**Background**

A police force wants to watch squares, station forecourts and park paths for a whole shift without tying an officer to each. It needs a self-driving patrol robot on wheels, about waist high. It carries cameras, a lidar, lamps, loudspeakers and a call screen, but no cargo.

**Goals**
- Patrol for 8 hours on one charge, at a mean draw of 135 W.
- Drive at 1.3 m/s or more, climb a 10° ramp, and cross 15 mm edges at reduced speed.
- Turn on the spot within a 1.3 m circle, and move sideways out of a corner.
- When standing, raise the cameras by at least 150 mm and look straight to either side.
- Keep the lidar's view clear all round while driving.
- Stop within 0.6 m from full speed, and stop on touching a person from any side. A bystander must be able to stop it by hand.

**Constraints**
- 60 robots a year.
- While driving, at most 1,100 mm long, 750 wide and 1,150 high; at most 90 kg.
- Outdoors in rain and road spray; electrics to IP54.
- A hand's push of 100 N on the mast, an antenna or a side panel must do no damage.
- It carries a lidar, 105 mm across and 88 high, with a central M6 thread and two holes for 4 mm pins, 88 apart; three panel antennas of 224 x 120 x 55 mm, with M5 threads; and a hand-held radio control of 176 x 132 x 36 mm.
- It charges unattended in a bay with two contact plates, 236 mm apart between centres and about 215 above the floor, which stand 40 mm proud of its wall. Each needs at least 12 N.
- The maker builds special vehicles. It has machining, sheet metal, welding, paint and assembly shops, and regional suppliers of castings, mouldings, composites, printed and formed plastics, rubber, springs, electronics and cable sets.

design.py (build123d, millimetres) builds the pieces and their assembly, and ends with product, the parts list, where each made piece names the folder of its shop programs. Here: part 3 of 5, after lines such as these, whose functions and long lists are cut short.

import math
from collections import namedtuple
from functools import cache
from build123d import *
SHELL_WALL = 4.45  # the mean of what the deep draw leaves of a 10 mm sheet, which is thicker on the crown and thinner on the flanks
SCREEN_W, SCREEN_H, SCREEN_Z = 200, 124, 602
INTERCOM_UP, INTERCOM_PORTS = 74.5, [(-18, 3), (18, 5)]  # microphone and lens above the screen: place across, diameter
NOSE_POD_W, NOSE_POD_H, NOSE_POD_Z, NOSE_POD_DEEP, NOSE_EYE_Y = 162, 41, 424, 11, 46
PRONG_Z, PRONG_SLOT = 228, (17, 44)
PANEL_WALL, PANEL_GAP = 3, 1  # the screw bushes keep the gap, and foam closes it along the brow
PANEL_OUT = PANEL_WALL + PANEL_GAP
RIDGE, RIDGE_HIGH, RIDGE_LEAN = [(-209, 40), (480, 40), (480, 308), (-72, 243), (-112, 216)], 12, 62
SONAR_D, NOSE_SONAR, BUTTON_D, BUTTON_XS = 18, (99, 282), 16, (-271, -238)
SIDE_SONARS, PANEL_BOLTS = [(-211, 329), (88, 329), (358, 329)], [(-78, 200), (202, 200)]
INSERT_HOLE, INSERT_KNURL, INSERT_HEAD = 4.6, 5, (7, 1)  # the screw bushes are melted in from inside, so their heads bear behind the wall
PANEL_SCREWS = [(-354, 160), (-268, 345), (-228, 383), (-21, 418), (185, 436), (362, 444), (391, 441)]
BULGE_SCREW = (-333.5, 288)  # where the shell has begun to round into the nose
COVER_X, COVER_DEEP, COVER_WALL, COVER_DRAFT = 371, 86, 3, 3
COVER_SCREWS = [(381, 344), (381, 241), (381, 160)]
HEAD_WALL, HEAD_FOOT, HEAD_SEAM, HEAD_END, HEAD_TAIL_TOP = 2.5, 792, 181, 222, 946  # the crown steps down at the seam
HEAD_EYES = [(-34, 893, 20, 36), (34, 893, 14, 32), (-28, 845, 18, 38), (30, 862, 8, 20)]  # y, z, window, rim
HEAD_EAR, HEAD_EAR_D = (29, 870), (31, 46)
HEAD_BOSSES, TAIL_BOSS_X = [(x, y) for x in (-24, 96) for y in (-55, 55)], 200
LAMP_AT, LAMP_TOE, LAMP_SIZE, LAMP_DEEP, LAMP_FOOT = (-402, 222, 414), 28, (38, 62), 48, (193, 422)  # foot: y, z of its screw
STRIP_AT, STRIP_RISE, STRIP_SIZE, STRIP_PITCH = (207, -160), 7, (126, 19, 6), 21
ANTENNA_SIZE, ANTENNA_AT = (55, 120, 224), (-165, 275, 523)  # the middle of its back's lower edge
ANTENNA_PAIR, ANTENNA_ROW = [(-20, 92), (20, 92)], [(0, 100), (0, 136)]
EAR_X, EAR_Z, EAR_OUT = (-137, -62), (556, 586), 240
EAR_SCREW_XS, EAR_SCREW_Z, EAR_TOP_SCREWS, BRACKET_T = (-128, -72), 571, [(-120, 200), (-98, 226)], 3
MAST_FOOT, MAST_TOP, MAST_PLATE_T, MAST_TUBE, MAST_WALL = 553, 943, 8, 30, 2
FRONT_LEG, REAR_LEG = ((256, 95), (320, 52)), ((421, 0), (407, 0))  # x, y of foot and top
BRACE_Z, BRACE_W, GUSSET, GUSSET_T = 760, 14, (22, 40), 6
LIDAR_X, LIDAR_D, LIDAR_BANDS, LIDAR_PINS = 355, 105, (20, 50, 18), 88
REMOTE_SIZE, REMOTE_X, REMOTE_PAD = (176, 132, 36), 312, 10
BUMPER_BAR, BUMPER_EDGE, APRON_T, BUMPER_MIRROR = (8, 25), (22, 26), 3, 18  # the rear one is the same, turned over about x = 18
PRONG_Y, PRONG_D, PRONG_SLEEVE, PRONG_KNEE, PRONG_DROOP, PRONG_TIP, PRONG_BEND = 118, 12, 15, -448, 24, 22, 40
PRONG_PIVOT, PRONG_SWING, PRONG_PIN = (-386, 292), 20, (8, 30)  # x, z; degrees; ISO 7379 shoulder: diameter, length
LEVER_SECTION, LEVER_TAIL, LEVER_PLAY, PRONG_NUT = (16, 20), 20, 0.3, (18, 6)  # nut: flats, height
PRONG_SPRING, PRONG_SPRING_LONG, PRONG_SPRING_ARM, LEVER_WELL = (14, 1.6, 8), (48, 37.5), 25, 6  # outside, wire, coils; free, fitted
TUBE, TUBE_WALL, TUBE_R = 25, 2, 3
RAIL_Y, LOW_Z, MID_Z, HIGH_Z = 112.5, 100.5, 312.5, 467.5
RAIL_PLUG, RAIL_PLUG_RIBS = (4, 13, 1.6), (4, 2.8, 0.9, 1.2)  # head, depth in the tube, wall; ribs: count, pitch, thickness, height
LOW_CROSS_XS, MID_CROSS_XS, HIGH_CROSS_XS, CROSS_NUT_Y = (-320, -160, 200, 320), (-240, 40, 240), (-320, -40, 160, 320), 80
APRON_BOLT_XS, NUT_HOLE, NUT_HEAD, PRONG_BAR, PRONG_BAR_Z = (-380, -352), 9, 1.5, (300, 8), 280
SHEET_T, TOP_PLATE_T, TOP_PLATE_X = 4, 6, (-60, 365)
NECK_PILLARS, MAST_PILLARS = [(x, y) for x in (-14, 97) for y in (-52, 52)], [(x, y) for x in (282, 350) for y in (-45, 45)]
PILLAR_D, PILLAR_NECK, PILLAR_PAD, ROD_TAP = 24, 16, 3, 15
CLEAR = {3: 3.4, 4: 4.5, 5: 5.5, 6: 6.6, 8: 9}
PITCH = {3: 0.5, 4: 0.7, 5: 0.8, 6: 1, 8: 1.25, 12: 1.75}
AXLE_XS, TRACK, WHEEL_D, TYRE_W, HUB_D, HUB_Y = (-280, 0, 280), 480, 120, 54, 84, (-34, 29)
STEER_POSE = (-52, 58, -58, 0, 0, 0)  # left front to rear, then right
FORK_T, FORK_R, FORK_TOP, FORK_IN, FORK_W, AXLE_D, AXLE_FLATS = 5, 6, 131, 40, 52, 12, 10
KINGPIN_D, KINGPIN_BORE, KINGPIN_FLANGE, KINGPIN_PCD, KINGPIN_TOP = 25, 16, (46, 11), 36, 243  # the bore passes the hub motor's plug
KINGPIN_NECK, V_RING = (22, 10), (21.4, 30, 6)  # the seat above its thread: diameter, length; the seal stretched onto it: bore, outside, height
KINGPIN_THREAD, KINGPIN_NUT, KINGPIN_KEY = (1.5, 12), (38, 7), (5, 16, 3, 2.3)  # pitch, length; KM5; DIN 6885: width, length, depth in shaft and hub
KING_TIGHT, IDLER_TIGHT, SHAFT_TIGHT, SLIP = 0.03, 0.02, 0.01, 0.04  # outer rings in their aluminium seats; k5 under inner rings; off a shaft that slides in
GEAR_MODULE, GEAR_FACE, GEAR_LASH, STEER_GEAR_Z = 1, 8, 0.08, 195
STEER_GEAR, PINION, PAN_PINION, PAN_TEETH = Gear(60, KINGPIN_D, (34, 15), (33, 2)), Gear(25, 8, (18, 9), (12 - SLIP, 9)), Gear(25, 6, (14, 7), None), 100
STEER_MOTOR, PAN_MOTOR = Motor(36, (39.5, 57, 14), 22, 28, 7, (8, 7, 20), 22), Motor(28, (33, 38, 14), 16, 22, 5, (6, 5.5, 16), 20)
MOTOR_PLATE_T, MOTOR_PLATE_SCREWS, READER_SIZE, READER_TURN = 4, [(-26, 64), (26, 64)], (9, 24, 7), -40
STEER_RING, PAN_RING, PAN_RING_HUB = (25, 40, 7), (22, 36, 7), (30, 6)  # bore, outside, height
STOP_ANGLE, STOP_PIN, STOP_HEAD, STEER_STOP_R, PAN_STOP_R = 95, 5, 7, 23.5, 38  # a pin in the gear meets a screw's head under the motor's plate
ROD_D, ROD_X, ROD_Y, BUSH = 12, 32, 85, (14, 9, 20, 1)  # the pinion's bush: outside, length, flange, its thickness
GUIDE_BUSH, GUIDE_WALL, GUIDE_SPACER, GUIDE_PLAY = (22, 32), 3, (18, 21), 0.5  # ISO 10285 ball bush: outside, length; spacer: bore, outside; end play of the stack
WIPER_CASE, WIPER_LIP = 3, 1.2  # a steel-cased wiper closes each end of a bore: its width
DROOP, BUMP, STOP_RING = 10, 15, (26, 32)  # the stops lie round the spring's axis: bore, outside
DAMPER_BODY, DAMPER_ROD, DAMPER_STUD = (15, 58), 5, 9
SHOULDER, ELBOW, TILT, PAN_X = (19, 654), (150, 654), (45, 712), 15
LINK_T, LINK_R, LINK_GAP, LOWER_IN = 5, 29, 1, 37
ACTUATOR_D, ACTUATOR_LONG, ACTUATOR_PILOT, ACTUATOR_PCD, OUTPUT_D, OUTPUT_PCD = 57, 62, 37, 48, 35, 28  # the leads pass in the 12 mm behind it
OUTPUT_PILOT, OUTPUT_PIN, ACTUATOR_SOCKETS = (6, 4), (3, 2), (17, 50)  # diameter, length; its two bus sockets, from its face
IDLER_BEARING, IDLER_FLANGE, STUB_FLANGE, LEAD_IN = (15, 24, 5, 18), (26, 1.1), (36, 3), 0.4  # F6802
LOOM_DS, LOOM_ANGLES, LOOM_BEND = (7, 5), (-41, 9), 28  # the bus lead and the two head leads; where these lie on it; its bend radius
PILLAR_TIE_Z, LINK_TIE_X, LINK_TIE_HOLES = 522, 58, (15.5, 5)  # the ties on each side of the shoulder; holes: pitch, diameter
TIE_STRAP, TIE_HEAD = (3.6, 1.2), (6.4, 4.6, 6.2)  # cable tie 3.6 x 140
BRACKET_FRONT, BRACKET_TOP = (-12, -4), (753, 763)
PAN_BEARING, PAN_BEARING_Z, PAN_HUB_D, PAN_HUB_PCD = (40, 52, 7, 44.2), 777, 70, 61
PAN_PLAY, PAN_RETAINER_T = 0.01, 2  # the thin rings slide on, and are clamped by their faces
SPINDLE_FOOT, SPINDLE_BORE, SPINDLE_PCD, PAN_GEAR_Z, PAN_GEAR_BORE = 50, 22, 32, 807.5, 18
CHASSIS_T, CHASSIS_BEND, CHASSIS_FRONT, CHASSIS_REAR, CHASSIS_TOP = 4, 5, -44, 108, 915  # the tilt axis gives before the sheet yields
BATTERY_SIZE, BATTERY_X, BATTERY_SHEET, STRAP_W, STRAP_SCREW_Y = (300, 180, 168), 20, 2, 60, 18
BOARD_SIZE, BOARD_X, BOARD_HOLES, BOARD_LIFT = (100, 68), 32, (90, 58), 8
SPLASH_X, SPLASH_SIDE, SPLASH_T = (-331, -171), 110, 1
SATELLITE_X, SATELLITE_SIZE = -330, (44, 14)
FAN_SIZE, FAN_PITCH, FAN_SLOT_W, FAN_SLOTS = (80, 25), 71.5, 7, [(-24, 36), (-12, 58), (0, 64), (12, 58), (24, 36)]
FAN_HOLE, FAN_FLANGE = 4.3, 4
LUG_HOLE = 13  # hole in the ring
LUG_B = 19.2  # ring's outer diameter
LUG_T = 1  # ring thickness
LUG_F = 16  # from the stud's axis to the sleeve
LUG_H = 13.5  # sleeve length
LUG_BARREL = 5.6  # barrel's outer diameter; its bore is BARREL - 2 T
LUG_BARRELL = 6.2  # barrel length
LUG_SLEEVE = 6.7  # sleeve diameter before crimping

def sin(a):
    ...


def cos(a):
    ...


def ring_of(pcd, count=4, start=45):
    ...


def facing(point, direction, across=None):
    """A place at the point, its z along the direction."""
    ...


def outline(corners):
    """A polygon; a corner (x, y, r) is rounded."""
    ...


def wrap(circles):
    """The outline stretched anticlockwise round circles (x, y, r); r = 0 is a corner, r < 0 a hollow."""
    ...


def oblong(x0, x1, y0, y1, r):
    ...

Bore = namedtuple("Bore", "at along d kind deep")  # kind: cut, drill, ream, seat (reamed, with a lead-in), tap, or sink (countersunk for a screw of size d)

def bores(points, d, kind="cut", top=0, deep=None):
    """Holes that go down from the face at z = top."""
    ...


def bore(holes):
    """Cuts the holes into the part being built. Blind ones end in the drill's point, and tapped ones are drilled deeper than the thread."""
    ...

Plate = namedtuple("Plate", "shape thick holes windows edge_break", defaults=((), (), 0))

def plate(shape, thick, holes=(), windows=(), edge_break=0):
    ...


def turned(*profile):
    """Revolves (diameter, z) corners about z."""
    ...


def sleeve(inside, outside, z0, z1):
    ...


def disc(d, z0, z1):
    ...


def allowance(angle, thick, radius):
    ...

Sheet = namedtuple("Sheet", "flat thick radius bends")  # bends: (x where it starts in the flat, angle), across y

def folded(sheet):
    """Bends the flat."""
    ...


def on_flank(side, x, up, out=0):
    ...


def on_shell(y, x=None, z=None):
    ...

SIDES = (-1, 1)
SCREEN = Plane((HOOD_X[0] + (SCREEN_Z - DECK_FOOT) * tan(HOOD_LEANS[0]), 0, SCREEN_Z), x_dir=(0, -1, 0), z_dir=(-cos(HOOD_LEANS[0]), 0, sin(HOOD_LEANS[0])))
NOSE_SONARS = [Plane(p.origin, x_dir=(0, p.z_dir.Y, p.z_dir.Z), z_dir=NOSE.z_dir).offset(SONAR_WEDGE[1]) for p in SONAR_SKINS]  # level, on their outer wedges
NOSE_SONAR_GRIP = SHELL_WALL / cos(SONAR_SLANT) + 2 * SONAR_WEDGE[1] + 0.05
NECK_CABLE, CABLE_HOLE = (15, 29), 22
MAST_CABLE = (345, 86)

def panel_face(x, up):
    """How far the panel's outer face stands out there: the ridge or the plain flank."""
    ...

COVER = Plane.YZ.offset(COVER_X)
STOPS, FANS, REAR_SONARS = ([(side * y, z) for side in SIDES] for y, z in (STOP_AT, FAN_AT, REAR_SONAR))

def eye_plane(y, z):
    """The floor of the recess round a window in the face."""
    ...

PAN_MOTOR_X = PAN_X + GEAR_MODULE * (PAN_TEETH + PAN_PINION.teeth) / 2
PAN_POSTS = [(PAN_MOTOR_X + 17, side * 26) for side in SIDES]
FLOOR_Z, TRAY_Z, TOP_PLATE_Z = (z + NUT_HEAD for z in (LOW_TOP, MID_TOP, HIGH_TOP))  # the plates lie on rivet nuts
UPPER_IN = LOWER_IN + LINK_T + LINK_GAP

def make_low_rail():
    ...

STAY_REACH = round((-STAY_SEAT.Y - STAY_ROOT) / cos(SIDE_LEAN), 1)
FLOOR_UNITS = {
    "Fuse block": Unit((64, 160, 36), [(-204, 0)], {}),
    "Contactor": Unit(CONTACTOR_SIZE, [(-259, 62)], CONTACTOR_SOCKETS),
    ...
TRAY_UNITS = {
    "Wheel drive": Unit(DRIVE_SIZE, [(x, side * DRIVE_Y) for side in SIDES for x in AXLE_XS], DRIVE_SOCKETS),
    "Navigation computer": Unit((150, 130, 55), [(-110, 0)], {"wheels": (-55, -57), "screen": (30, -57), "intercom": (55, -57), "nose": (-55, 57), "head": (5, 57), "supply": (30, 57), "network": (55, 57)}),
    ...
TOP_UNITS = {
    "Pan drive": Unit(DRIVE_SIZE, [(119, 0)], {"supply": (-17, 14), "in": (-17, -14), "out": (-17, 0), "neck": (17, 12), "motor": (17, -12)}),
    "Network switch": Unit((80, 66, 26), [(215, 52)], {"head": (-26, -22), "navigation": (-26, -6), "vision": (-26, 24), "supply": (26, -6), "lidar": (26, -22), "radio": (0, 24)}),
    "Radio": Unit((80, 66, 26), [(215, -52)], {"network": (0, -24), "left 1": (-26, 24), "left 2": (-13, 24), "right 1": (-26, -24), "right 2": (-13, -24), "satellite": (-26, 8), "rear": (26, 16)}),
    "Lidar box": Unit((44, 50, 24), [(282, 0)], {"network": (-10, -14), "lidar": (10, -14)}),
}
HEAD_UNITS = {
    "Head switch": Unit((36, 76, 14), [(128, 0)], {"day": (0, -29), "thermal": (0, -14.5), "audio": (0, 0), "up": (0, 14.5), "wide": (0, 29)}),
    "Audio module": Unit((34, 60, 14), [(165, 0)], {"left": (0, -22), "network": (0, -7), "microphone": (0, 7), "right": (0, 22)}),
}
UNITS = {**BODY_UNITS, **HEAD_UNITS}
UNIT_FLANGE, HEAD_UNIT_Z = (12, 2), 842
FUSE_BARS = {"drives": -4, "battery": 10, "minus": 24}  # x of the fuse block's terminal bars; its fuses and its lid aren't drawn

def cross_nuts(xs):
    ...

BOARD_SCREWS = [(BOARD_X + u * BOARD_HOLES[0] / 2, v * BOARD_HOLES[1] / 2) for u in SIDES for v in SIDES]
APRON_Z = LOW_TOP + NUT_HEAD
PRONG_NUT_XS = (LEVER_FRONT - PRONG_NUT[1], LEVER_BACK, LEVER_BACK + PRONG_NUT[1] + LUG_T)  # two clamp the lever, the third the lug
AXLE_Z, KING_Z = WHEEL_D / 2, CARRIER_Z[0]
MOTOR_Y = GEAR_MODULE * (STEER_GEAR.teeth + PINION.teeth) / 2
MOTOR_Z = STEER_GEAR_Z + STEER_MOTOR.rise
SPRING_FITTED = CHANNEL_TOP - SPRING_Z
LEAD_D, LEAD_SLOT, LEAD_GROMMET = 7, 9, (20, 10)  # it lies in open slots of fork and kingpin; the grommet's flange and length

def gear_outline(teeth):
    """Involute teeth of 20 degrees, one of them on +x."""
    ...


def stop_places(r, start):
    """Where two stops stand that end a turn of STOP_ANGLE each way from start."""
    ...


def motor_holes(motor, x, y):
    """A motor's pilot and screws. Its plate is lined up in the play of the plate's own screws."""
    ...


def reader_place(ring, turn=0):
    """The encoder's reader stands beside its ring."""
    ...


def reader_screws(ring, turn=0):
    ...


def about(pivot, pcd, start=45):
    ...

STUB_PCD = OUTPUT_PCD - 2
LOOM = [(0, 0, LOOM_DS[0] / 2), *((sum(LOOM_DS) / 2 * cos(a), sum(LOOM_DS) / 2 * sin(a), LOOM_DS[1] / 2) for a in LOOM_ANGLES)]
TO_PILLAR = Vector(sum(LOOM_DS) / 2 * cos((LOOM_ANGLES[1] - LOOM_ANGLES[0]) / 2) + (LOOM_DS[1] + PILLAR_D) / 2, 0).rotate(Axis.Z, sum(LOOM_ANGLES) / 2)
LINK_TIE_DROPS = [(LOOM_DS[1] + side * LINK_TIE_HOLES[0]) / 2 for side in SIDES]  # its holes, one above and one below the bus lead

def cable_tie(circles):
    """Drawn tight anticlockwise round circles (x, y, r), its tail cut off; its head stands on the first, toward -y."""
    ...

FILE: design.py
def make_pillar_tie():
    return cable_tie([(TO_PILLAR.X, TO_PILLAR.Y, PILLAR_D / 2), LOOM[0]])


def make_link_tie():
    """Round the loom and through the link's two holes, on whose walls its edges bear."""
    bears = math.sqrt(LINK_TIE_HOLES[1] ** 2 - TIE_STRAP[0] ** 2) / 2
    upper, lower = ((drop - side * bears, LOOM_DS[0] / 2 + LINK_T, 0) for side, drop in zip(SIDES, LINK_TIE_DROPS))
    return cable_tie([*LOOM[1:], lower, upper, LOOM[0]])


def stub_profile():
    flange, thick = STUB_FLANGE
    shoulder, d = thick + LINK_T + LINK_GAP + IDLER_FLANGE[1], IDLER_BEARING[0] - 0.02
    end = shoulder + IDLER_BEARING[2]
    return [(flange - 1, 0), (flange, 0.5), (flange, thick), (IDLER_BEARING[3] - 0.05, thick), (IDLER_BEARING[3] - 0.05, shoulder), (d, shoulder), (d, end - 0.5), (d - 1, end)]


def stub_holes():
    return [Bore((x, y, 0), (0, 0, 1), CLEAR[3], "drill", STUB_FLANGE[1] + 1) for x, y in ring_of(STUB_PCD)]


def make_stub_axle():
    with BuildPart() as stub:
        add(turned((0, 0), *stub_profile(), (0, stub_profile()[-1][1])))
        bore(stub_holes())
    return stub.part


CHASSIS_Z = HEAD_FOOT + HEAD_WALL
PAN_BEARING_TOP = PAN_BEARING_Z + 2 * PAN_BEARING[2]
SPINDLE_LONG = PAN_BEARING_TOP - 0.2 - BRACKET_TOP[1]  # the gear's skirt clamps the inner rings


def spindle_profile():
    seat, d = PAN_BEARING_Z - BRACKET_TOP[1], PAN_BEARING[0] - PAN_PLAY
    return [(SPINDLE_FOOT - 1, 0), (SPINDLE_FOOT, 0.5), (SPINDLE_FOOT, seat - 4), (PAN_BEARING[3] - 0.2, seat - 4), (PAN_BEARING[3] - 0.2, seat), (d, seat), (d, SPINDLE_LONG - 0.5), (d - 1, SPINDLE_LONG)]


def spindle_holes():
    return [Bore((x, y, 0), (0, 0, 1), 4, "tap", 10) for x, y in ring_of(SPINDLE_PCD)] + bores(ring_of(SPINDLE_PCD, 4, 0), 4, "tap", SPINDLE_LONG, 11.5)


def make_pan_spindle():
    with BuildPart() as spindle:
        add(turned((SPINDLE_BORE, 0), *spindle_profile(), (SPINDLE_BORE, SPINDLE_LONG)))
        bore(spindle_holes())
    return spindle.part


PAN_HUB_LONG, PAN_HUB_LIP = CHASSIS_Z - PAN_BEARING_Z, PAN_BEARING[1] - 3


def pan_hub_holes():
    return bores(ring_of(PAN_HUB_PCD), 4, "tap", PAN_HUB_LONG, 9) + [Bore((x, y, 0), (0, 0, 1), 4, "tap", 8) for x, y in ring_of(PAN_HUB_PCD, 4, 0)]


def make_pan_hub():
    seat, deep = PAN_BEARING[1], 2 * PAN_BEARING[2]
    with BuildPart() as hub:
        add(turned((seat + 1, 0), (PAN_HUB_D, 0), (PAN_HUB_D, PAN_HUB_LONG), (PAN_HUB_LIP, PAN_HUB_LONG), (PAN_HUB_LIP, deep), (seat, deep), (seat, 0.5)))
        bore(pan_hub_holes())
    return hub.part


def pan_retainer():
    with BuildSketch() as ring:
        Circle(PAN_HUB_D / 2)
    return Plate(ring.sketch, PAN_RETAINER_T, bores([(0, 0)], PAN_HUB_LIP) + bores(ring_of(PAN_HUB_PCD, 4, 0), CLEAR[4]))


def make_pan_retainer():
    return plate(*pan_retainer())


PAN_SKIRT, PAN_SPIGOT = (PAN_BEARING[3] - 0.2, PAN_GEAR_Z - PAN_BEARING_TOP), (SPINDLE_BORE - SLIP / 2, 4)


def pan_gear_profiles():
    """From each end toward the teeth: the spigot that centres it in the spindle and the skirt; the encoder ring's seat and shoulder."""
    (skirt, drop), (spigot, long), seat, top = PAN_SKIRT, PAN_SPIGOT, PAN_RING[0] - SLIP / 2, PAN_MOTOR.rise + PAN_RING[2] + PAN_RING_HUB[1] + 1
    return ([(spigot - 1, -drop - long), (spigot, 0.5 - drop - long), (spigot, -drop), (skirt, -drop), (skirt, 0)],
            [(seat - 1, top), (seat, top - 0.5), (seat, PAN_MOTOR.rise), (PAN_RING[0] + 2, PAN_MOTOR.rise), (PAN_RING[0] + 2, GEAR_FACE)])


def pan_gear_holes():
    return bores(ring_of(SPINDLE_PCD, 4, 0), CLEAR[4], "drill", GEAR_FACE, GEAR_FACE + PAN_SKIRT[1] + 1) + bores(stop_places(PAN_STOP_R, 0), STOP_PIN, "ream", GEAR_FACE, GEAR_FACE + 2)


def make_pan_gear():
    below, above = pan_gear_profiles()
    with BuildPart() as gear:
        extrude(gear_outline(PAN_TEETH), amount=GEAR_FACE)
        add(turned((0, below[0][1]), *below, *above[::-1], (0, above[0][1])))
        bore(pan_gear_holes() + bores([(0, 0)], PAN_GEAR_BORE, "drill", above[0][1], above[0][1] - below[0][1]))
    return gear.part


PAN_MOTOR_Z = PAN_GEAR_Z + PAN_MOTOR.rise
PAN_PLATE_Z = PAN_MOTOR_Z - MOTOR_PLATE_T
PAN_POST_LONG = PAN_PLATE_Z - CHASSIS_Z - CHASSIS_T
PAN_STOP = (PAN_X + PAN_STOP_R, 0)


def pan_plate():
    shape = outline([(PAN_X + PAN_RING[1] / 2 + 1, -15, 3), (PAN_POSTS[0][0] + 7, -39, 8), (PAN_POSTS[0][0] + 7, 39, 8), (PAN_X + PAN_RING[1] / 2 + 1, 15, 3)])
    readers = [(PAN_X + x, y) for x, y in reader_screws(PAN_RING)]
    return Plate(shape, MOTOR_PLATE_T, motor_holes(PAN_MOTOR, PAN_MOTOR_X, 0) + bores(PAN_POSTS, CLEAR[5]) + bores(readers, 3, "tap", MOTOR_PLATE_T) + bores([PAN_STOP], 4, "tap", MOTOR_PLATE_T))


def make_pan_plate():
    return plate(*pan_plate())


CAMERA_SIZE, CAMERA_SCREWS = (30, 30, 22), [(-10, -10), (10, 10)]
CAMERAS = HEAD_EYES[:3]


def head_chassis():
    """Its x points forward; the front folds up to carry the cameras."""
    t, r = CHASSIS_T, CHASSIS_BEND
    start = -CHASSIS_FRONT - t - r
    up = lambda z: start + allowance(90, t, r) + z - CHASSIS_Z - t - r
    half = [(-CHASSIS_REAR + 4, 59, 6), (start - 3, 59, 5), (start - 3, 42, 2), (up(CHASSIS_Z + 25), 42), (up(CHASSIS_Z + 35), 48), (up(CHASSIS_TOP - 6), 48, 8)]
    holes = bores([(-PAN_X, 0)], PAN_HUB_LIP) + bores([(-x, y) for x, y in PAN_POSTS], CLEAR[5]) + bores([(up(z), -y) for y, z, *_ in HEAD_EYES], 12)
    return Sheet(plate(outline([(c[0], -c[1], *c[2:]) for c in half] + half[::-1]), t, holes), t, r, [(start, 90)])


def chassis_holes():
    """These are drilled after bending."""
    holes = [h for points, d in ((about((-PAN_X, 0), PAN_HUB_PCD), CLEAR[4]), ([(-x, y) for x, y in HEAD_BOSSES], 3.9)) for h in bores(points, d, "drill", CHASSIS_T, CHASSIS_T + 1)]
    return holes + [Bore((-CHASSIS_FRONT, u - y, z + v - CHASSIS_Z), (-1, 0, 0), CLEAR[3], "drill", CHASSIS_T + 1) for y, z, *_ in CAMERAS for u, v in CAMERA_SCREWS]


def make_head_chassis():
    with BuildPart() as part:
        add(folded(head_chassis()))
        bore(chassis_holes())
    return part.part


# ================================================================ mast and antenna brackets
def leg_plane(leg, side=1):
    """At the middle of a leg, z up along it."""
    foot, top = (Vector(x, side * y, z) for (x, y), z in zip(leg, (MAST_FOOT, MAST_TOP)))
    along = (top - foot).normalized()
    return Plane((foot + top) / 2, x_dir=Vector(along.Z, 0, -along.X), z_dir=along)


def leg_at(leg, z):
    (x0, y0), (x1, y1), share = *leg, (z - MAST_FOOT) / (MAST_TOP - MAST_FOOT)
    return x0 + (x1 - x0) * share, y0 + (y1 - y0) * share


def leg_cut(leg):
    """Half its length, and the level plane in its own axes."""
    plane = leg_plane(leg)
    return (MAST_TOP - MAST_FOOT) / 2 / plane.z_dir.Z, Vector(plane.x_dir.Z, plane.y_dir.Z, plane.z_dir.Z)


REAR_ANTENNA_FOOT, ANTENNA_SPACER = -168, (12, 36)  # along the rear leg, from its middle; diameter, length


def rear_leg_holes():
    """The antenna's screws bear on the front wall; their spacers pass through the rear one."""
    return [Bore((side * MAST_TUBE / 2, 0, REAR_ANTENNA_FOOT + up), (-side, 0, 0), d, "drill", MAST_WALL + 1) for _, up in ANTENNA_ROW for side, d in ((-1, CLEAR[5]), (1, ANTENNA_SPACER[0] + 0.2))]


def mast_leg(leg, holes=()):
    half, level = leg_cut(leg)
    with BuildPart() as part:
        with BuildSketch():
            RectangleRounded(MAST_TUBE, MAST_TUBE, TUBE_R)
            RectangleRounded(MAST_TUBE - 2 * MAST_WALL, MAST_TUBE - 2 * MAST_WALL, TUBE_R - MAST_WALL, mode=Mode.SUBTRACT)
        extrude(amount=half + 10, both=True)
        for side in SIDES:
            split(bisect_by=Plane((0, 0, side * half), z_dir=level * -side))
        bore(holes)
    return part.part


def make_front_leg():
    return mast_leg(FRONT_LEG)


def make_rear_leg():
    return mast_leg(REAR_LEG, rear_leg_holes())


def mast_base():
    (x, y), (rear, _) = FRONT_LEG[0], REAR_LEG[0]
    shape = outline([(x - 27, -y - 27, 12), (rear - 25, -y - 12, 40), (rear + 24, -35, 20), (rear + 24, 35, 20), (rear - 25, y + 12, 40), (x - 27, y + 27, 12)])
    return Plate(shape, MAST_PLATE_T, bores(MAST_PILLARS, 6, "sink", MAST_PLATE_T) + bores([(x, -y), (x, y), (rear, 0)], 10) + bores([MAST_CABLE], CABLE_HOLE))


def make_mast_base():
    return plate(*mast_base())


LIDAR_DOWELS = [(LIDAR_X, side * LIDAR_PINS / 2) for side in SIDES]


def mast_top():
    (x, y), (rear, _), r = FRONT_LEG[1], REAR_LEG[1], 6
    reach = MAST_TUBE / 2 + 3 - r
    shape = wrap([(x - reach, -y - reach, r), (x + reach, -y - reach, r), (rear + reach, -reach, r), (rear + reach, reach, r), (x + reach, y + reach, r), (x - reach, y + reach, r)])
    return Plate(shape, GUSSET_T, bores([(LIDAR_X, 0)], CLEAR[6]) + bores(LIDAR_DOWELS, 4, "ream", GUSSET_T))


def make_mast_top():
    return plate(*mast_top())


def mast_brace():
    """A T between the three legs."""
    (x, y), (rear, _), w = leg_at(FRONT_LEG, BRACE_Z + MAST_PLATE_T), leg_at(REAR_LEG, BRACE_Z + MAST_PLATE_T), BRACE_W / 2
    y, rear = y - MAST_TUBE / 2 - 0.4, rear - MAST_TUBE / 2 - 0.1
    return Plate(outline([(x - w, -y), (x + w, -y), (x + w, -w, 8), (rear, -w), (rear, w), (x + w, w, 8), (x + w, y), (x - w, y)]), MAST_PLATE_T)


def make_mast_brace():
    return plate(*mast_brace())


def gusset(run):
    """Its corner lies at the origin, its top along x; the leg falls away by run over the mast's height."""
    out = -GUSSET[1] * run / (MAST_TOP - MAST_FOOT)
    return Plate(outline([(0, 0), (out, -GUSSET[1]), (out + 3, -GUSSET[1]), (GUSSET[0], -4), (GUSSET[0], 0)]), GUSSET_T)


GUSSET_RUNS = {"front": FRONT_LEG[0][1] - FRONT_LEG[1][1], "rear": REAR_LEG[0][0] - REAR_LEG[1][0]}


def make_front_gusset():
    return plate(*gusset(GUSSET_RUNS["front"]))


def make_rear_gusset():
    return plate(*gusset(GUSSET_RUNS["rear"]))


def remote_pad():
    return Plate(oblong(REMOTE_X - 60, REMOTE_X + 70, -30, 30, 8), REMOTE_PAD)


def make_remote_pad():
    return plate(*remote_pad())


def antenna_bracket(side):
    """Lies on the ear, x forward; the front folds up behind the antenna."""
    t, (x, y, z) = BRACKET_T, ANTENNA_AT
    start = -x - 2 * t
    up = lambda height: start + allowance(90, t, t) + height - EAR_Z[1] - 2 * t
    top, rear = up(z + ANTENNA_PAIR[0][1] + 10), -EAR_X[1] + 20
    corners = [(rear, y - 88, 4), (-EAR_X[0], y - 88, 10), (start - 12, y - 32), (top, y - 32, 5), (top, y + 32, 5), (start - 12, y + 32), (rear, EAR_OUT - 3, 4)]
    holes = [(-u, v) for u, v in EAR_TOP_SCREWS], [(up(z + v), y + u) for u, v in ANTENNA_PAIR]
    holes = [h for points, d in zip(holes, (4, 5)) for h in bores([(u, -side * v) for u, v in points], CLEAR[d])]
    return Sheet(plate(outline([(c[0], -side * c[1], *c[2:]) for c in corners][::-side]), t, holes), t, t, [(start, 90)])


def make_left_antenna_bracket():
    return folded(antenna_bracket(-1))


def make_right_antenna_bracket():
    return folded(antenna_bracket(1))


def chassis_board():
    return Plate(oblong(-BOARD_SIZE[0] / 2, BOARD_SIZE[0] / 2, -BOARD_SIZE[1] / 2, BOARD_SIZE[1] / 2, 2), 1.6, bores([(x - BOARD_X, y) for x, y in BOARD_SCREWS], 3.2))


def make_chassis_board():
    return plate(*chassis_board())


# ================================================================ bought parts
SCREW_HEADS = {"ISO4762": {3: (5.5, 3), 4: (7, 4), 5: (8.5, 5), 6: (10, 6), 8: (13, 8)}, "ISO7380": {3: (5.7, 1.65), 4: (7.6, 2.2), 5: (9.5, 2.75), 6: (10.5, 3.3)},
               "TAPPING": {2.9: (5.5, 2.4), 3.5: (6.6, 2.9), 4.2: (8, 3.5)}}
UP = (Align.CENTER, Align.CENTER, Align.MIN)


@cache
def screw(name):
    """A standard screw, by its name in the catalogue."""
    kind, size = name.split()
    d, long = map(float, size.lstrip("M").split("x"))
    wide, high = SCREW_HEADS.get(kind, {}).get(d, (2.24 * d, 0))
    shank = [(0, -long), (0.2 * d, -long), (d, 0.8 * d - long)] if kind == "TAPPING" else [(0, -long), (0.8 * d, -long), (d, 0.1 * d - long)]
    head = {"ISO4762": [(d, 0), (wide, 0), (wide, high - 0.3), (wide - 0.6, high)], "ISO10642": [(d, -0.62 * d), (wide, 0)], "ISO4026": [(d, 0)]}
    with BuildPart() as part:
        add(turned(*shank, *head.get(kind, [(d, 0), (wide, 0), (wide, 0.2 * high), (0.82 * wide, 0.65 * high), (0.5 * wide, high)]), (0, high)))
        with BuildSketch(Plane.XY.offset(high)):
            RegularPolygon(d * (0.42 if kind == "ISO4762" else 0.29), 4 if kind == "TAPPING" else 6)
        extrude(amount=-0.4 * d, mode=Mode.SUBTRACT)
    return part.part


def hexagon(flats, d, high):
    with BuildPart() as part:
        with BuildSketch():
            RegularPolygon(flats / 2, 6, major_radius=False)
            Circle(d / 2, mode=Mode.SUBTRACT)
        extrude(amount=high)
    return part.part


def dowel(d, long):
    return turned((0, 0), (0.8 * d, 0), (d, 0.1 * d), (d, long - 0.1 * d), (0.8 * d, long), (0, long))


def block(size, r, rim=0, z=0):
    with BuildPart() as part:
        with BuildSketch(Plane.XY.offset(z)):
            RectangleRounded(size[0], size[1], r)
        extrude(amount=size[2])
        if rim:
            fillet(part.faces().sort_by(Axis.Z)[-1].edges(), rim)
    return part.part


def blind(points, d, top, deep):
    """The tapped holes of a bought unit, from z = top toward z = top - deep."""
    add([Solid.make_cylinder(d / 2, abs(deep), Plane((x, y, min(top, top - deep)))) for x, y in points], mode=Mode.SUBTRACT)


def tapped(points, d, top, deep, pitch=None, male=False):
    return [{"male": male, "d": d, "pitch": pitch or PITCH[d], "from": [x, y, top], "to": [x, y, top - deep]} for x, y in points]


def make_rivet_nut():
    d, hole = 6, NUT_HOLE
    return turned((hole - 1.8, NUT_HEAD), (hole + 4, NUT_HEAD), (hole + 4, 0), (hole, 0), (hole, -11.2), (d, -11.2), (d, -4.7), (hole - 1.8, -4.7))


def make_rail_plug():
    """Its head covers a low rail's sawn end, at z = 0, and keeps the spray out; its ribs grip the tube's inside."""
    (head, deep, wall), (count, pitch, thick, high), inside = RAIL_PLUG, RAIL_PLUG_RIBS, TUBE - 2 * TUBE_WALL
    stem = inside - 2 * high
    with BuildPart() as plug:
        add([block((TUBE, TUBE, head), TUBE_R, wall), block((stem, stem, deep), 0.5, z=-deep)])
        with Locations([(0, 0, -pitch * (k + 1)) for k in range(count)]):
            add(block((inside, inside, thick), TUBE_R - TUBE_WALL))
        add(block((stem - 2 * wall, stem - 2 * wall, deep), 0.5, z=-deep), mode=Mode.SUBTRACT)
    return plug.part


LOCK_NUTS = {4: (7, 3.2, 5), 6: (10, 5.2, 7), 12: (18, 10.8, 14.4)}  # ISO 10511: flats, height of the hexagon, height


def make_lock_nut(d):
    flats, body, high = LOCK_NUTS[d]
    with BuildPart() as nut:
        add([hexagon(flats, d, body), turned((d, body), (0.94 * flats, body), (0.8 * flats, high), (d, high))])
    return nut.part


def make_prong_pin():
    """Its shoulder ends on z = 0."""
    d, long = PRONG_PIN
    with BuildPart() as pin:
        add(turned((0, -11), (4.8, -11), (6, -10.4), (6, 0), (d, 0), (d, long), (13, long), (13, long + 5), (12, long + 5.5), (0, long + 5.5)))
        with BuildSketch(Plane.XY.offset(long + 5.5)):
            RegularPolygon(2, 6, major_radius=False)
        extrude(amount=-3.3, mode=Mode.SUBTRACT)
    return pin.part


LUG_END = (LUG_F + LUG_H, 0, LUG_BARREL / 2)


def make_lug_terminal():
    with BuildPart() as terminal:
        with BuildSketch():
            Circle(LUG_B / 2)
            with Locations((LUG_F / 2 - 0.1, 0)):
                Rectangle(LUG_F - 0.2, 0.85 * LUG_BARREL)  # the neck, which runs into the barrel
            Circle(LUG_HOLE / 2, mode=Mode.SUBTRACT)
        extrude(amount=LUG_T)
        with BuildSketch(Plane.YZ.offset(LUG_F - 0.8)):
            with Locations((0, LUG_BARREL / 2)):
                Circle(LUG_BARREL / 2)
                Circle(LUG_BARREL / 2 - LUG_T, mode=Mode.SUBTRACT)
        extrude(amount=LUG_BARRELL)
    return terminal.part


def make_lug_sleeve():
    with BuildPart() as sleeve:
        with BuildSketch(Plane.YZ.offset(LUG_F)):
            with Locations((0, LUG_BARREL / 2)):
                Circle(LUG_SLEEVE / 2)
                Circle(LUG_BARREL / 2 + 0.03, mode=Mode.SUBTRACT)
        extrude(amount=LUG_H)
        fillet(sleeve.edges().filter_by(GeomType.CIRCLE).group_by(Axis.X)[-1].sort_by(SortBy.RADIUS)[-1], 0.2)
    return sleeve.part


def make_screw_bush(long):
    """Its end bears on the panel at z = 0, its knurl is melted into the wall."""
    head, thick = INSERT_HEAD  # the knurl's crests, which lie 0.2 deep in the wall, are left off
    return turned((3, 0), (INSERT_HOLE, 0), (INSERT_HOLE, -long), (head, -long), (head, -long - thick), (3, -long - thick))


def make_inner_ring(size):
    return sleeve(size[0], size[3], 0, size[2])


def make_outer_ring(size):
    inside, outside, wide = size[3] + 0.2, size[1], size[2]
    return turned((inside, 0.3), (outside - 4, 0.3), (outside - 4, 0), (outside - 0.6, 0), (outside, 0.3), (outside, wide - 0.3), (outside - 0.6, wide), (outside - 4, wide), (outside - 4, wide - 0.3), (inside, wide - 0.3))


def make_idler_outer_ring():
    with BuildPart() as ring:
        add([make_outer_ring(IDLER_BEARING), sleeve(IDLER_BEARING[1] - 2, IDLER_FLANGE[0], 0, IDLER_FLANGE[1])])
    return ring.part


def make_plain_bush():
    """Its flange lies on z = 0."""
    outside, long, flange, thick = BUSH
    return turned((ROD_D + SLIP, thick - long), (outside - 0.6, thick - long), (outside, thick - long + 0.5), (outside, 0), (flange, 0), (flange, thick), (ROD_D + SLIP, thick))


def make_guide_bush():
    (outside, long), inside = GUIDE_BUSH, ROD_D
    return turned((inside, 0), (outside - 0.8, 0), (outside, 0.4), (outside, long - 0.4), (outside - 0.8, long), (inside, long))


def make_rod_wiper():
    """Its case is pressed flush into the carrier, below z = 0, and keeps the ball bush in; its lip scrapes grit off the rod."""
    outside = GUIDE_BUSH[0]
    return turned((ROD_D + 1, -WIPER_CASE), (outside - 0.6, -WIPER_CASE), (outside, 0.5 - WIPER_CASE), (outside, 0), (ROD_D + 3, 0), (ROD_D + 0.6, WIPER_LIP), (ROD_D, WIPER_LIP), (ROD_D + 1, -1))


def make_v_ring():
    """Its body grips the kingpin's neck; its lip bears on z = 0."""
    d, outside, high = V_RING
    return turned((d, high), (d, 2), (outside - 2, 0), (outside, 0.6), (d + 3, 2.4), (outside, 2.4), (outside - 3, high))


def make_lead_grommet():
    """Slit along one side, it is closed round the lead and pushed into the kingpin's top, at z = 0."""
    flange, long = LEAD_GROMMET
    return turned((LEAD_D, -long), (KINGPIN_BORE - 1, -long), (KINGPIN_BORE + 0.4, 2 - long), (KINGPIN_BORE + 0.4, 0), (flange, 0), (flange, 2), (LEAD_D, 2))


def make_kingpin_nut():
    d, high = KINGPIN_NUT
    with BuildPart() as nut:
        add(turned((KINGPIN_D, 0), (d - 6, 0), (d, 1.5), (d, high), (KINGPIN_D, high)))
        with PolarLocations(d / 2, 4):
            Box(4, 5, high, align=UP, mode=Mode.SUBTRACT)
    return nut.part


def make_kingpin_key():
    with BuildPart() as key:
        with BuildSketch():
            SlotOverall(KINGPIN_KEY[1], KINGPIN_KEY[0])
        extrude(amount=KINGPIN_KEY[0])
    return key.part


def make_damper_body():
    d, long = DAMPER_BODY
    with BuildPart() as body:
        add([turned((0, -DAMPER_STUD), (6, -DAMPER_STUD), (6, 0), (d, 0), (d, long - 5), (0, long - 5)), Pos(0, 0, long - 5) * hexagon(12, DAMPER_ROD, 5)])
        blind([(0, 0)], DAMPER_ROD + 0.1, long, long - 4)
    return body.part


def make_damper_rod():
    """Its collar bears under the cap, at z = 0."""
    d, long = DAMPER_ROD, SPRING_FITTED - BUMP - 7
    return turned((0, -long), (d, -long), (d, -4), (2 * d, -4), (2 * d, 0), (d, 0), (d, 11.5), (d - 1, 12), (0, 12))

def make_pan_encoder_ring():
    (inside, outside, high), (hub, long) = PAN_RING, PAN_RING_HUB
    with BuildPart() as ring:
        add(turned((inside, 0), (outside, 0), (outside, high), (hub, high), (hub, high + long), (inside, high + long)))
        with Locations((0, -hub / 2, high + long / 2)):
            Cylinder(1.5, hub / 2, rotation=(90, 0, 0), mode=Mode.SUBTRACT)
    return ring.part


def make_gear_motor(size):
    d, (gears, can, _), back = size.d, size.long, sum(size.long)
    with BuildPart() as motor:
        add(turned((0, 2), (size.pilot - SLIP, 2), (size.pilot - SLIP, 0), (d, 0), (d, -gears), (d - 0.4, -gears), (d - 0.4, -gears - can), (d - 4, -gears - can), (d - 4, -back), (0, -back)))
        add(facing((0, 0, -back), (0, 0, -1)) * make_socket())
        blind(ring_of(size.pcd), 3, 0, size.tap)
        blind([(0, 0)], size.shaft[0] + 0.1, 2, 9)
    return motor.part


def make_gear_motor_shaft(size):
    d, flat, long = size.shaft
    with BuildPart() as shaft:
        add(turned((0, -7), (d - 0.02, -7), (d - 0.02, long - 0.4), (d - 0.8, long), (0, long)))
        with Locations((flat - d / 2, 0, long / 4)):
            Box(d, d, long, align=(Align.MIN, Align.CENTER, Align.MIN), mode=Mode.SUBTRACT)
    return shaft.part


AXLE_END, HUB_STATOR = FORK_IN + FORK_T + 16, (70, -22, 18)
AXLE_GLAND, GLAND_Y = (9, 16), FORK_IN - 5  # the lead's sleeve on the axle's shoulder: diameter, reach


def make_hub_motor_axle():
    d, z0, z1 = HUB_STATOR
    with BuildPart() as axle:
        add(turned((0, z0), (d, z0), (d, z1), (18, z1), (18, FORK_IN), (AXLE_D, FORK_IN), (AXLE_D, AXLE_END - 1), (AXLE_D - 2, AXLE_END), (0, AXLE_END)))
        add(facing((0, 0, GLAND_Y), (1, 0, 0)) * disc(AXLE_GLAND[0], 0, AXLE_GLAND[1]))
        with Locations([(0, side * (AXLE_FLATS / 2 + 2), FORK_IN) for side in SIDES]):
            Box(AXLE_D, 4, AXLE_END - FORK_IN, align=UP, mode=Mode.SUBTRACT)
    return axle.part


def make_hub_motor_drum():
    (d, z0, z1), (cap, back) = HUB_STATOR, HUB_Y
    with BuildPart() as drum:
        add(turned((0, cap - 1), (22, cap - 1), (24, cap), (HUB_D - 6, cap), (HUB_D, cap + 3), (HUB_D, back - 2), (HUB_D - 4, back), (18.1, back), (18.1, z1 + 0.5), (d + 1, z1 + 0.5), (d + 1, z0 - 0.5), (0, z0 - 0.5)))
        with BuildSketch(Plane.XY.offset(cap - 1)):  # a key in the cap's middle screw lifts the brake, so that it can be pushed without power
            RegularPolygon(3, 6, major_radius=False)
        extrude(amount=5, mode=Mode.SUBTRACT)
    return drum.part


def make_tyre():
    with BuildPart() as tyre:
        with BuildSketch(Plane.XZ):
            add(outline([(HUB_D / 2, -TYRE_W / 2), (WHEEL_D / 2, -TYRE_W / 2, 16), (WHEEL_D / 2, TYRE_W / 2, 16), (HUB_D / 2, TYRE_W / 2)]))
        revolve(axis=Axis.Z)
        with Locations([(0, 0, side * TYRE_W * 0.32) for side in SIDES]):
            with PolarLocations(WHEEL_D / 2, 30):
                Box(7, 2.5, TYRE_W * 0.4, mode=Mode.SUBTRACT)
    return tyre.part


def make_encoder_reader():
    with BuildPart() as reader:
        add(block(READER_SIZE, 2))
        blind([(0, -8), (0, 8)], CLEAR[3], READER_SIZE[2], READER_SIZE[2])
    return reader.part


SOCKET_SIZE = (12, 4)  # a sealed round socket: diameter, height


@cache
def make_socket():
    d, high = SOCKET_SIZE
    with BuildPart() as socket:
        add(turned((0, -1), (d, -1), (d, high), (d - 2, high), (d - 2, 1), (d - 4, 1), (d - 4, high), (0, high)))
        with Locations((d / 2 - 1.5, 0)):  # its key
            Box(1.6, 1.5, high, align=UP)
    return socket.part


def make_actuator_case():
    with BuildPart() as case:
        add(turned((0, -3), (OUTPUT_D + 0.2, -3), (OUTPUT_D + 0.2, 2), (ACTUATOR_PILOT, 2), (ACTUATOR_PILOT, 0), (ACTUATOR_D, 0), (ACTUATOR_D, 2 - ACTUATOR_LONG), (ACTUATOR_D - 4, -ACTUATOR_LONG), (0, -ACTUATOR_LONG)))
        add([facing((ACTUATOR_D / 2, 0, -back), (1, 0, 0)) * make_socket() for back in ACTUATOR_SOCKETS])
        blind(ring_of(ACTUATOR_PCD), 3, 0, 7)
    return case.part


def make_actuator_output():
    with BuildPart() as output:
        add(turned((0, -3), (OUTPUT_D, -3), (OUTPUT_D, LINK_T + LINK_GAP), (0, LINK_T + LINK_GAP)))
        for (d, long), points in ((OUTPUT_PILOT, [(0, 0)]), (OUTPUT_PIN, ring_of(OUTPUT_PCD, 2, 90))):
            with Locations(points):
                add(dowel(d - SLIP / 2, LINK_T + LINK_GAP + long))
        blind(ring_of(OUTPUT_PCD), 4, LINK_T + LINK_GAP, 8)
    return output.part


def make_unit(name):
    """A box on two flanges, with fins in its ends and keyed sockets on its lid."""
    ((long, wide, high), _, sockets), (flange, thick) = UNITS[name], UNIT_FLANGE
    with BuildPart() as box:
        add([block((long, wide, high), 3), block((long - 10, wide + 2 * flange, thick), 3)])
        with Locations([(side * long / 2, 0, high / 2) for side in SIDES]):
            with GridLocations(0, 9, 1, int(wide / 9) - 1):
                Box(4, 4, high - 8, mode=Mode.SUBTRACT)
        for x, y in sockets.values():
            add(Pos(x, y, high) * make_socket())
        if name == "Fuse block":
            add([Pos(x, 0, high) * make_fuse_bar() for x in FUSE_BARS.values()], mode=Mode.SUBTRACT)
        blind([(0, side * (wide + flange) / 2) for side in SIDES], CLEAR[4], thick, thick)
    return box.part


def make_fuse_bar():
    with BuildPart() as bar:
        Box(8, UNITS["Fuse block"].size[1] - 8, 4, align=(Align.CENTER, Align.CENTER, Align.MAX))
    return bar.part


BATTERY_POSTS = [(-BATTERY_SIZE[0] / 2, side * 55, BATTERY_SIZE[2] - 25) for side in SIDES]


def make_battery():
    with BuildPart() as battery:
        Box(*BATTERY_SIZE, align=UP)
        fillet(battery.edges(), 5)
        with Locations(BATTERY_POSTS):
            Cylinder(9, 16, rotation=(0, 90, 0))
        with BuildSketch(*(Plane.XZ.offset(side * 60) for side in SIDES)):  # two handles draw it out
            with Locations((BATTERY_SIZE[0] / 2, BATTERY_SIZE[2] / 2)):
                RectangleRounded(76, 130, 16)
                RectangleRounded(54, 106, 6, mode=Mode.SUBTRACT)
        extrude(amount=8, both=True)
    return battery.part


def make_antenna():
    deep, wide, high = ANTENNA_SIZE
    with BuildPart() as radome:
        with Locations((0, high / 2)):
            add(block((wide, high, deep - 1), 13, 10, z=1))
            add(block((wide - 5, high - 5, 9), 10.5), mode=Mode.SUBTRACT)
    return radome.part


def make_antenna_back():
    _, wide, high = ANTENNA_SIZE
    with BuildPart() as back:
        with Locations((0, high / 2)):
            add(block((wide - 5, high - 5, 9), 10.5))
            with GridLocations(wide - 18, (high - 26) / 3, 2, 4):  # its own screws
                Cylinder(2.5, 2.4)
        with Locations([(side * 38, up) for side in SIDES for up in (62, 100, 198)]):
            Cylinder(2.5, 2.4)
        blind(ANTENNA_PAIR + ANTENNA_ROW, 5, 0, -8)
    return back.part


def make_lidar():
    foot, window, cap = LIDAR_BANDS
    top = foot + window + cap
    with BuildPart() as lidar:
        add(turned((0, 0), (LIDAR_D - 2, 0), (LIDAR_D, 1), (LIDAR_D, foot), (LIDAR_D - 8, foot), (LIDAR_D - 8, top - cap), (LIDAR_D, top - cap), (LIDAR_D, top - 2), (LIDAR_D - 4, top), (0, top)))
        with Locations((LIDAR_D / 2, 0, foot / 2)):
            Cylinder(6, 16, rotation=(0, 90, 0))
        blind([(0, 0)], 6, 0, -10)
        blind([(0, y) for _, y in LIDAR_DOWELS], 4.1, 0, -6)
    return lidar.part


def make_lidar_window():
    return sleeve(LIDAR_D - 8, LIDAR_D - 1, LIDAR_BANDS[0], sum(LIDAR_BANDS[:2]))


def make_remote():
    with BuildPart() as remote:
        add(block(REMOTE_SIZE, 18, 7))
        with Locations((0, 0, REMOTE_SIZE[2])):
            with Locations((-8, -36), (-8, 36)):
                Cylinder(24, 6)
                Cylinder(3.5, 22, align=UP)
            with Locations((56, 0)):
                Box(34, 70, 2, mode=Mode.SUBTRACT)
            with Locations((-68, -45), (-68, -20), (-68, 20), (-68, 45)):
                Cylinder(2, 18)
        with Locations([(x, side * REMOTE_SIZE[1] / 2) for side in SIDES for x in (-62, -54, 46, 60, 72)]):  # the grips' grooves
            Box(3, 3, REMOTE_SIZE[2], align=UP, mode=Mode.SUBTRACT)
        with Locations([(-REMOTE_SIZE[0] / 2, side * 28, REMOTE_SIZE[2] / 2) for side in SIDES]):  # wheels under the forefingers
            Box(6, 30, 10, mode=Mode.SUBTRACT)
    return remote.part


def make_screen():
    return block((SCREEN_W + 8, SCREEN_H + 16, 16), 6, z=-16)


def make_sonar():
    return turned((0, -18), (SONAR_D, -18), (SONAR_D, 0), (SONAR_D + 6, 0), (SONAR_D + 4, 2), (SONAR_D - 2, 2), (SONAR_D - 3, 1), (0, 1))


def make_push_button():
    return turned((0, -24), (BUTTON_D, -24), (BUTTON_D, 0), (BUTTON_D + 3, 0), (BUTTON_D + 1, 1.5), (12, 1.5), (12, 2.2), (0, 2.2))


def make_stop_button():
    return turned((0, -47), (22, -47), (22, 0), (29.5, 0), (29.5, 11), (16, 11), (16, 20), (24, 20), (40, 25), (40, 35), (30, 39), (0, 39))


def make_key_switch():
    """With its key taken out."""
    with BuildPart() as switch:
        add(turned((0, -45), (22, -45), (22, 0), (30, 0), (30, 7.5), (27, 9), (19, 9), (19, 10), (0, 10)))
        with Locations((0, 0, 10)):
            Box(2, 8, 12, mode=Mode.SUBTRACT)
    return switch.part


def make_socket_cap():
    return turned((19.6, 2.5), (23, 2.5), (23, 10), (0, 10), (0, 8), (19.6, 8))


def make_charge_socket():
    return turned((0, -18), (20, -18), (20, 0), (25, 0), (25, 2), (20, 2), (20, 8), (15, 8), (15, 1), (0, 1))


def make_fan():
    side, deep = FAN_SIZE
    with BuildPart() as fan:
        add(block((side, side, deep), 5))
        add([sleeve(35, side - 3.6, 0, deep), sleeve(side - 0.4, 2 * side, FAN_FLANGE, deep - FAN_FLANGE)], mode=Mode.SUBTRACT)
        with PolarLocations(side / 3 + 1, 7):
            with Locations((0, 0, deep / 2)):
                Box(side / 3 - 3, 20, 1.2, rotation=(35, 0, 0))
        blind(ring_of(FAN_PITCH * math.sqrt(2)), FAN_HOLE, deep, deep)
    return fan.part


def make_corner_lamp():
    with BuildPart() as lamp:
        add([block((*LAMP_SIZE, 6), 4, 1.5, z=-6), block((LAMP_SIZE[0] - 12.4, LAMP_SIZE[1] - 10.4, 7), 2.8, z=-13)])
        with Locations((0, -13), (0, 13)):
            add(turned((0, 0), (0, -1), (14, -2), (22, -4), (24, 0)), mode=Mode.SUBTRACT)
    return lamp.part


def make_lamp_strip():
    long, wide, high = STRIP_SIZE
    with BuildPart() as strip:
        add(block((long, wide, high - 2), wide / 2 - 0.5))
        with GridLocations(STRIP_PITCH, 0, 6, 1):
            add(turned((0, 1), (16, 1), (16, high - 1), (10, high + 1), (0, high + 1)))
        with Locations([(side * 2 * STRIP_PITCH, 0, -9) for side in SIDES]):
            Cylinder(3.85, 9, align=UP)
    return strip.part


def camera_reach(eye):
    return math.floor(CHASSIS_FRONT - eye_plane(*eye[:2]).origin.X - 3)


def make_camera(eye):
    with BuildPart() as camera:
        add(block(CAMERA_SIZE, 3))
        Cylinder(eye[2] / 2 + 1, camera_reach(eye), align=UP)
        blind(CAMERA_SCREWS, 3, 0, -6)
    return camera.part


def make_grommet(hole, wall, inside=None):
    """It lines a hole in a wall that lies between z = 0 and z = wall."""
    inside = inside or hole - 4
    return turned((inside, -1.5), (hole - 1, -1.5), (hole + 1.2, -0.4), (hole + 1.2, 0), (hole, 0), (hole, wall), (hole + 3, wall), (hole + 3, wall + 1.5), (inside, wall + 1.5))


def make_intercom():
    """Its lens and its microphone's membrane fill the ports."""
    with BuildPart() as intercom:
        add(block((56, 8, 5), 2, z=-5))
        for x, d in INTERCOM_PORTS:
            add(Pos(x, 0) * disc(d - 0.2, 0, SHELL_WALL - 0.5))
    return intercom.part


def make_satellite_antenna():
    d, high = SATELLITE_SIZE
    return turned((0, -high), (d, -high), (d, -3), (d - 6, -0.3), (0, 0))


def make_speaker():
    return turned((0, -11), (18, -11), (20, -7), (36, -4), (36, -2), (HEAD_EAR_D[0] - 0.4, -2), (HEAD_EAR_D[0] - 0.4, 0), (0, 0.8))


def make_nose_camera():
    with BuildPart() as camera:
        add(block((2 * NOSE_EYE_Y + 30, 26, 20), 6, z=-20))
        with Locations([(side * NOSE_EYE_Y, 0) for side in SIDES]):
            Cylinder(4.8, 5, align=UP)
    return camera.part


def make_board_standoff():
    with BuildPart() as standoff:
        add([hexagon(5.5, 3, BOARD_LIFT), disc(3.2, 0, 1.5), disc(3, -6, 0)])
    return standoff.part


# ================================================================ places
X, Y, Z = Vector(1, 0, 0), Vector(0, 1, 0), Vector(0, 0, 1)
OVER = Rot(180, 0, 0)
MODULES = [Pos(x, side * TRACK / 2) * Rot(0, 0, 90 + 90 * side) for side in SIDES for x in AXLE_XS]
STEERED = [m * Rot(0, 0, angle) for m, angle in zip(MODULES, STEER_POSE)]
HUBS = [s * facing((0, 0, AXLE_Z), Y, Z) for s in STEERED]
MOTORS, PAN_MOTOR_AT = [m * Pos(0, MOTOR_Y, MOTOR_Z) for m in MODULES], Pos(PAN_MOTOR_X, 0, PAN_MOTOR_Z)
PINIONS = [m * Rot(0, 0, 270 + (180 - angle * STEER_GEAR.teeth) / PINION.teeth) * Pos(0, 0, -STEER_MOTOR.rise) for m, angle in zip(MOTORS, STEER_POSE)]
PAN_PINION_AT = PAN_MOTOR_AT * Pos(0, 0, -PAN_MOTOR.rise)
READERS = [m * Pos(0, 0, MOTOR_Z) * reader_place(STEER_RING, READER_TURN) for m in MODULES] + [Pos(PAN_X, 0, PAN_MOTOR_Z) * reader_place(PAN_RING)]  # the seventh reads the pan
BUMPERS = [Pos(0, 0, APRON_Z), Pos(2 * BUMPER_MIRROR, 0, 2 * LOW_Z - APRON_Z) * Rot(0, 180, 0)]
CROSSES = [(x, z) for xs, z in ((LOW_CROSS_XS[::3], LOW_Z), (MID_CROSS_XS, MID_Z), (HIGH_CROSS_XS, HIGH_Z)) for x in xs]
DECKS = [(cross_nuts(LOW_CROSS_XS), FLOOR_Z, SHEET_T), (cross_nuts(MID_CROSS_XS), TRAY_Z, SHEET_T), (cross_nuts(HIGH_CROSS_XS[1:]), TOP_PLATE_Z, TOP_PLATE_T)]
UNIT_Z = {name: z for units, z in ((FLOOR_UNITS, FLOOR_Z + SHEET_T + SPLASH_T), (TRAY_UNITS, TRAY_Z + SHEET_T), (TOP_UNITS, TOP_PLATE_Z), (HEAD_UNITS, HEAD_UNIT_Z)) for name in units}
UNIT_PLACES = {name: [Pos(x, y, UNIT_Z[name]) * Rot(180 * (name in TOP_UNITS), 0, 180 * (name == "Wheel drive" and y > 0)) for x, y in unit.places] for name, unit in UNITS.items()}
BOX = Pos(BOARD_X, 0, TOP_PLATE_Z) * Rot(0, 180, 0)
INTERCOM, SATELLITE = SCREEN.location * Pos(0, INTERCOM_UP, -SHELL_WALL), on_shell(0, x=SATELLITE_X).offset(-SHELL_WALL).location
BOARD = BOX * Pos(0, 0, BOARD_LIFT)
STAYS = [on_flank(side, x, up, RIDGE_HIGH + PANEL_GAP - STAY_REACH) * Rot(0, 0, 90 + 90 * side) for side in SIDES for x, up in PANEL_BOLTS]
COVER_BACK = COVER.offset(COVER_DEEP).location
SONARS = [(p.location, NOSE_SONAR_GRIP) for p in NOSE_SONARS] + [(on_flank(side, x, up, PANEL_OUT), PANEL_WALL) for side in SIDES for x, up in SIDE_SONARS]  # place, what its nut clamps
SONARS += [(COVER_BACK * Pos(*p), COVER_WALL) for p in REAR_SONARS]
SHELL_SEATS, COVER_SEATS = ([on_flank(side, x, up, PANEL_GAP + panel_face(x, up)) for side in SIDES for x, up in points] for points in (PANEL_SCREWS, COVER_SCREWS))  # on the panels' inner faces
BULGE_SEATS = [on_flank(side, *BULGE_SCREW, PANEL_GAP) for side in SIDES]
PRONGS = [Pos(0, side * PRONG_Y, PRONG_Z) for side in SIDES]
PIVOTS = [Pos(PRONG_PIVOT[0], side * PRONG_Y, PRONG_PIVOT[1]) for side in SIDES]
LUGS = [prong * facing((PRONG_NUT_XS[2] - LUG_T, 0, 0), X, Y * -side) for prong, side in zip(PRONGS, SIDES)]
PRONG_SPRINGS = [pivot * facing((LEVER_SECTION[0] / 2 - LEVER_WELL, 0, -PRONG_SPRING_ARM), X) for pivot in PIVOTS]
BATTERY_Z = FLOOR_Z + SHEET_T + BATTERY_SHEET
PITCH_JOINTS = [(SHOULDER, LOWER_IN), (ELBOW, LOWER_IN), (TILT, UPPER_IN)]  # pivot, half width inside the link that holds the actuator
ACTUATORS = [facing((x, -y, z), -Y, along) for ((x, z), y), along in zip(PITCH_JOINTS, (X, -X, X))]  # x toward the sockets
IDLERS = [facing((x, y - IDLER_FLANGE[1], z), Y) for (x, z), y in PITCH_JOINTS]
LEG = leg_plane(REAR_LEG).location
ANTENNAS = [facing((ANTENNA_AT[0], side * ANTENNA_AT[1], ANTENNA_AT[2]), -X, -Y) for side in SIDES] + [LEG * facing((MAST_WALL - MAST_TUBE / 2 + ANTENNA_SPACER[1], 0, REAR_ANTENNA_FOOT), X, Y)]
CAMERA_SEATS = [facing((CHASSIS_FRONT, y, z), -X, -Y) for y, z, *_ in CAMERAS]
LIDAR_Z = MAST_TOP + GUSSET_T


def spots(points, z=0, down=False):
    return [Pos(x, y, z) * (OVER if down else Location()) for x, y in points]


def link_side(side, y, points=((0, 0),)):
    """Places on the neck's left or right side, y from its middle, z outward."""
    return [facing((x, side * y, z), Y * side, X * -side) for x, z in points]


def both_sides(y, points):
    return [place for side in SIDES for place in link_side(side, y, points)]


def webs(rows):
    return [facing((x, 0, z), (-sin(slope), 0, cos(slope)), Y) for x, z, slope in rows]


def on_flat(gear, motor):
    """The place of a pinion's set screw, its tip on the flat of the motor's shaft."""
    return facing((motor.shaft[1] - motor.shaft[0] / 2 + 4.99, 0, GEAR_FACE + gear.hub[1] / 2), X)


def unit_z(name, off):
    """So far off the plate that a bought box stands on or hangs from."""
    return UNIT_Z[name] + (-off if name in TOP_UNITS else off)


def units(name):
    return many(UNIT_PLACES[name], make_unit(name))


def many(places, shape):
    return [place * shape for place in places]


def within(places, inner):
    return [place * spot for place in places for spot in inner]


# Machine screws and set screws go in with medium thread lock
SCREWS = {
    "Module bolt": "ISO4762 M8x12", "Rod screw": "ISO7380 M6x16", "Fork screw": "ISO10642 M5x16", "Rod cap screw": "ISO4762 M5x12", "Pinion set screw": "ISO4026 M4x5", "Motor screw": "ISO4762 M3x10",
    "Motor plate screw": "ISO4762 M5x12", "Reader screw": "ISO4762 M3x10", "Guard screw": "TAPPING 2.9x13", "Deck screw": "ISO7380 M6x20", "Apron screw": "ISO7380 M6x16", "Unit screw": "ISO7380 M4x8", "Strap screw": "ISO7380 M6x20",
    "Pillar screw": "ISO7380 M6x16", "Stay screw": "ISO7380 M6x16", "Board screw": "ISO7380 M3x6", "Angle screw": "ISO7380 M5x8", "Nose screw": "ISO7380 M4x12", "Panel bolt": "ISO7380 M6x16", "Cover bolt": "ISO7380 M6x16",
    "Panel screw": "ISO7380 M3x8", "Ear screw": "TAPPING 4.2x16", "Lamp screw": "TAPPING 4.2x16", "Bracket screw": "TAPPING 4.2x13", "Fan screw": "ISO7380 M4x16", "Antenna screw": "ISO7380 M5x10",
    "Rear antenna screw": "ISO4762 M5x45", "Base screw": "ISO10642 M6x20", "Lidar screw": "ISO7380 M6x12", "Foot screw": "ISO4762 M5x16", "Link screw": "ISO10642 M4x12", "Tilt plate screw": "ISO7380 M4x12",
    "Actuator screw": "ISO10642 M3x10", "Output screw": "ISO7380 M4x12", "Stub screw": "ISO7380 M3x8", "Pivot cover screw": "ISO7380 M3x6", "Spindle screw": "ISO4762 M4x18", "Pan gear screw": "ISO4762 M4x35",
    "Pan hub screw": "ISO4762 M4x12", "Pan post screw": "ISO7380 M5x14", "Camera screw": "ISO7380 M3x8", "Head screw": "TAPPING 3.5x16", "Stop screw": "ISO4762 M4x5", "Pan motor screw": "ISO4762 M3x8",
    "Retainer screw": "ISO7380 M4x8", "Ring set screw": "ISO4026 M3x4", "Clevis screw": "ISO7380 M5x14", "Box screw": "ISO7380 M4x10", "Head unit screw": "TAPPING 4.2x13", "Encoder cover screw": "ISO4762 M3x8",
}


SEATS = {}  # where each kind of screw sits


def screws(name, places):
    SEATS[name] = places
    return many(places, screw(SCREWS[name]))


if __name__ == "__main__":
    assembly = Compound(children=[
        # frame
        *many(spots([(0, -RAIL_Y), (0, RAIL_Y)], LOW_Z), make_low_rail()),  # Low rail
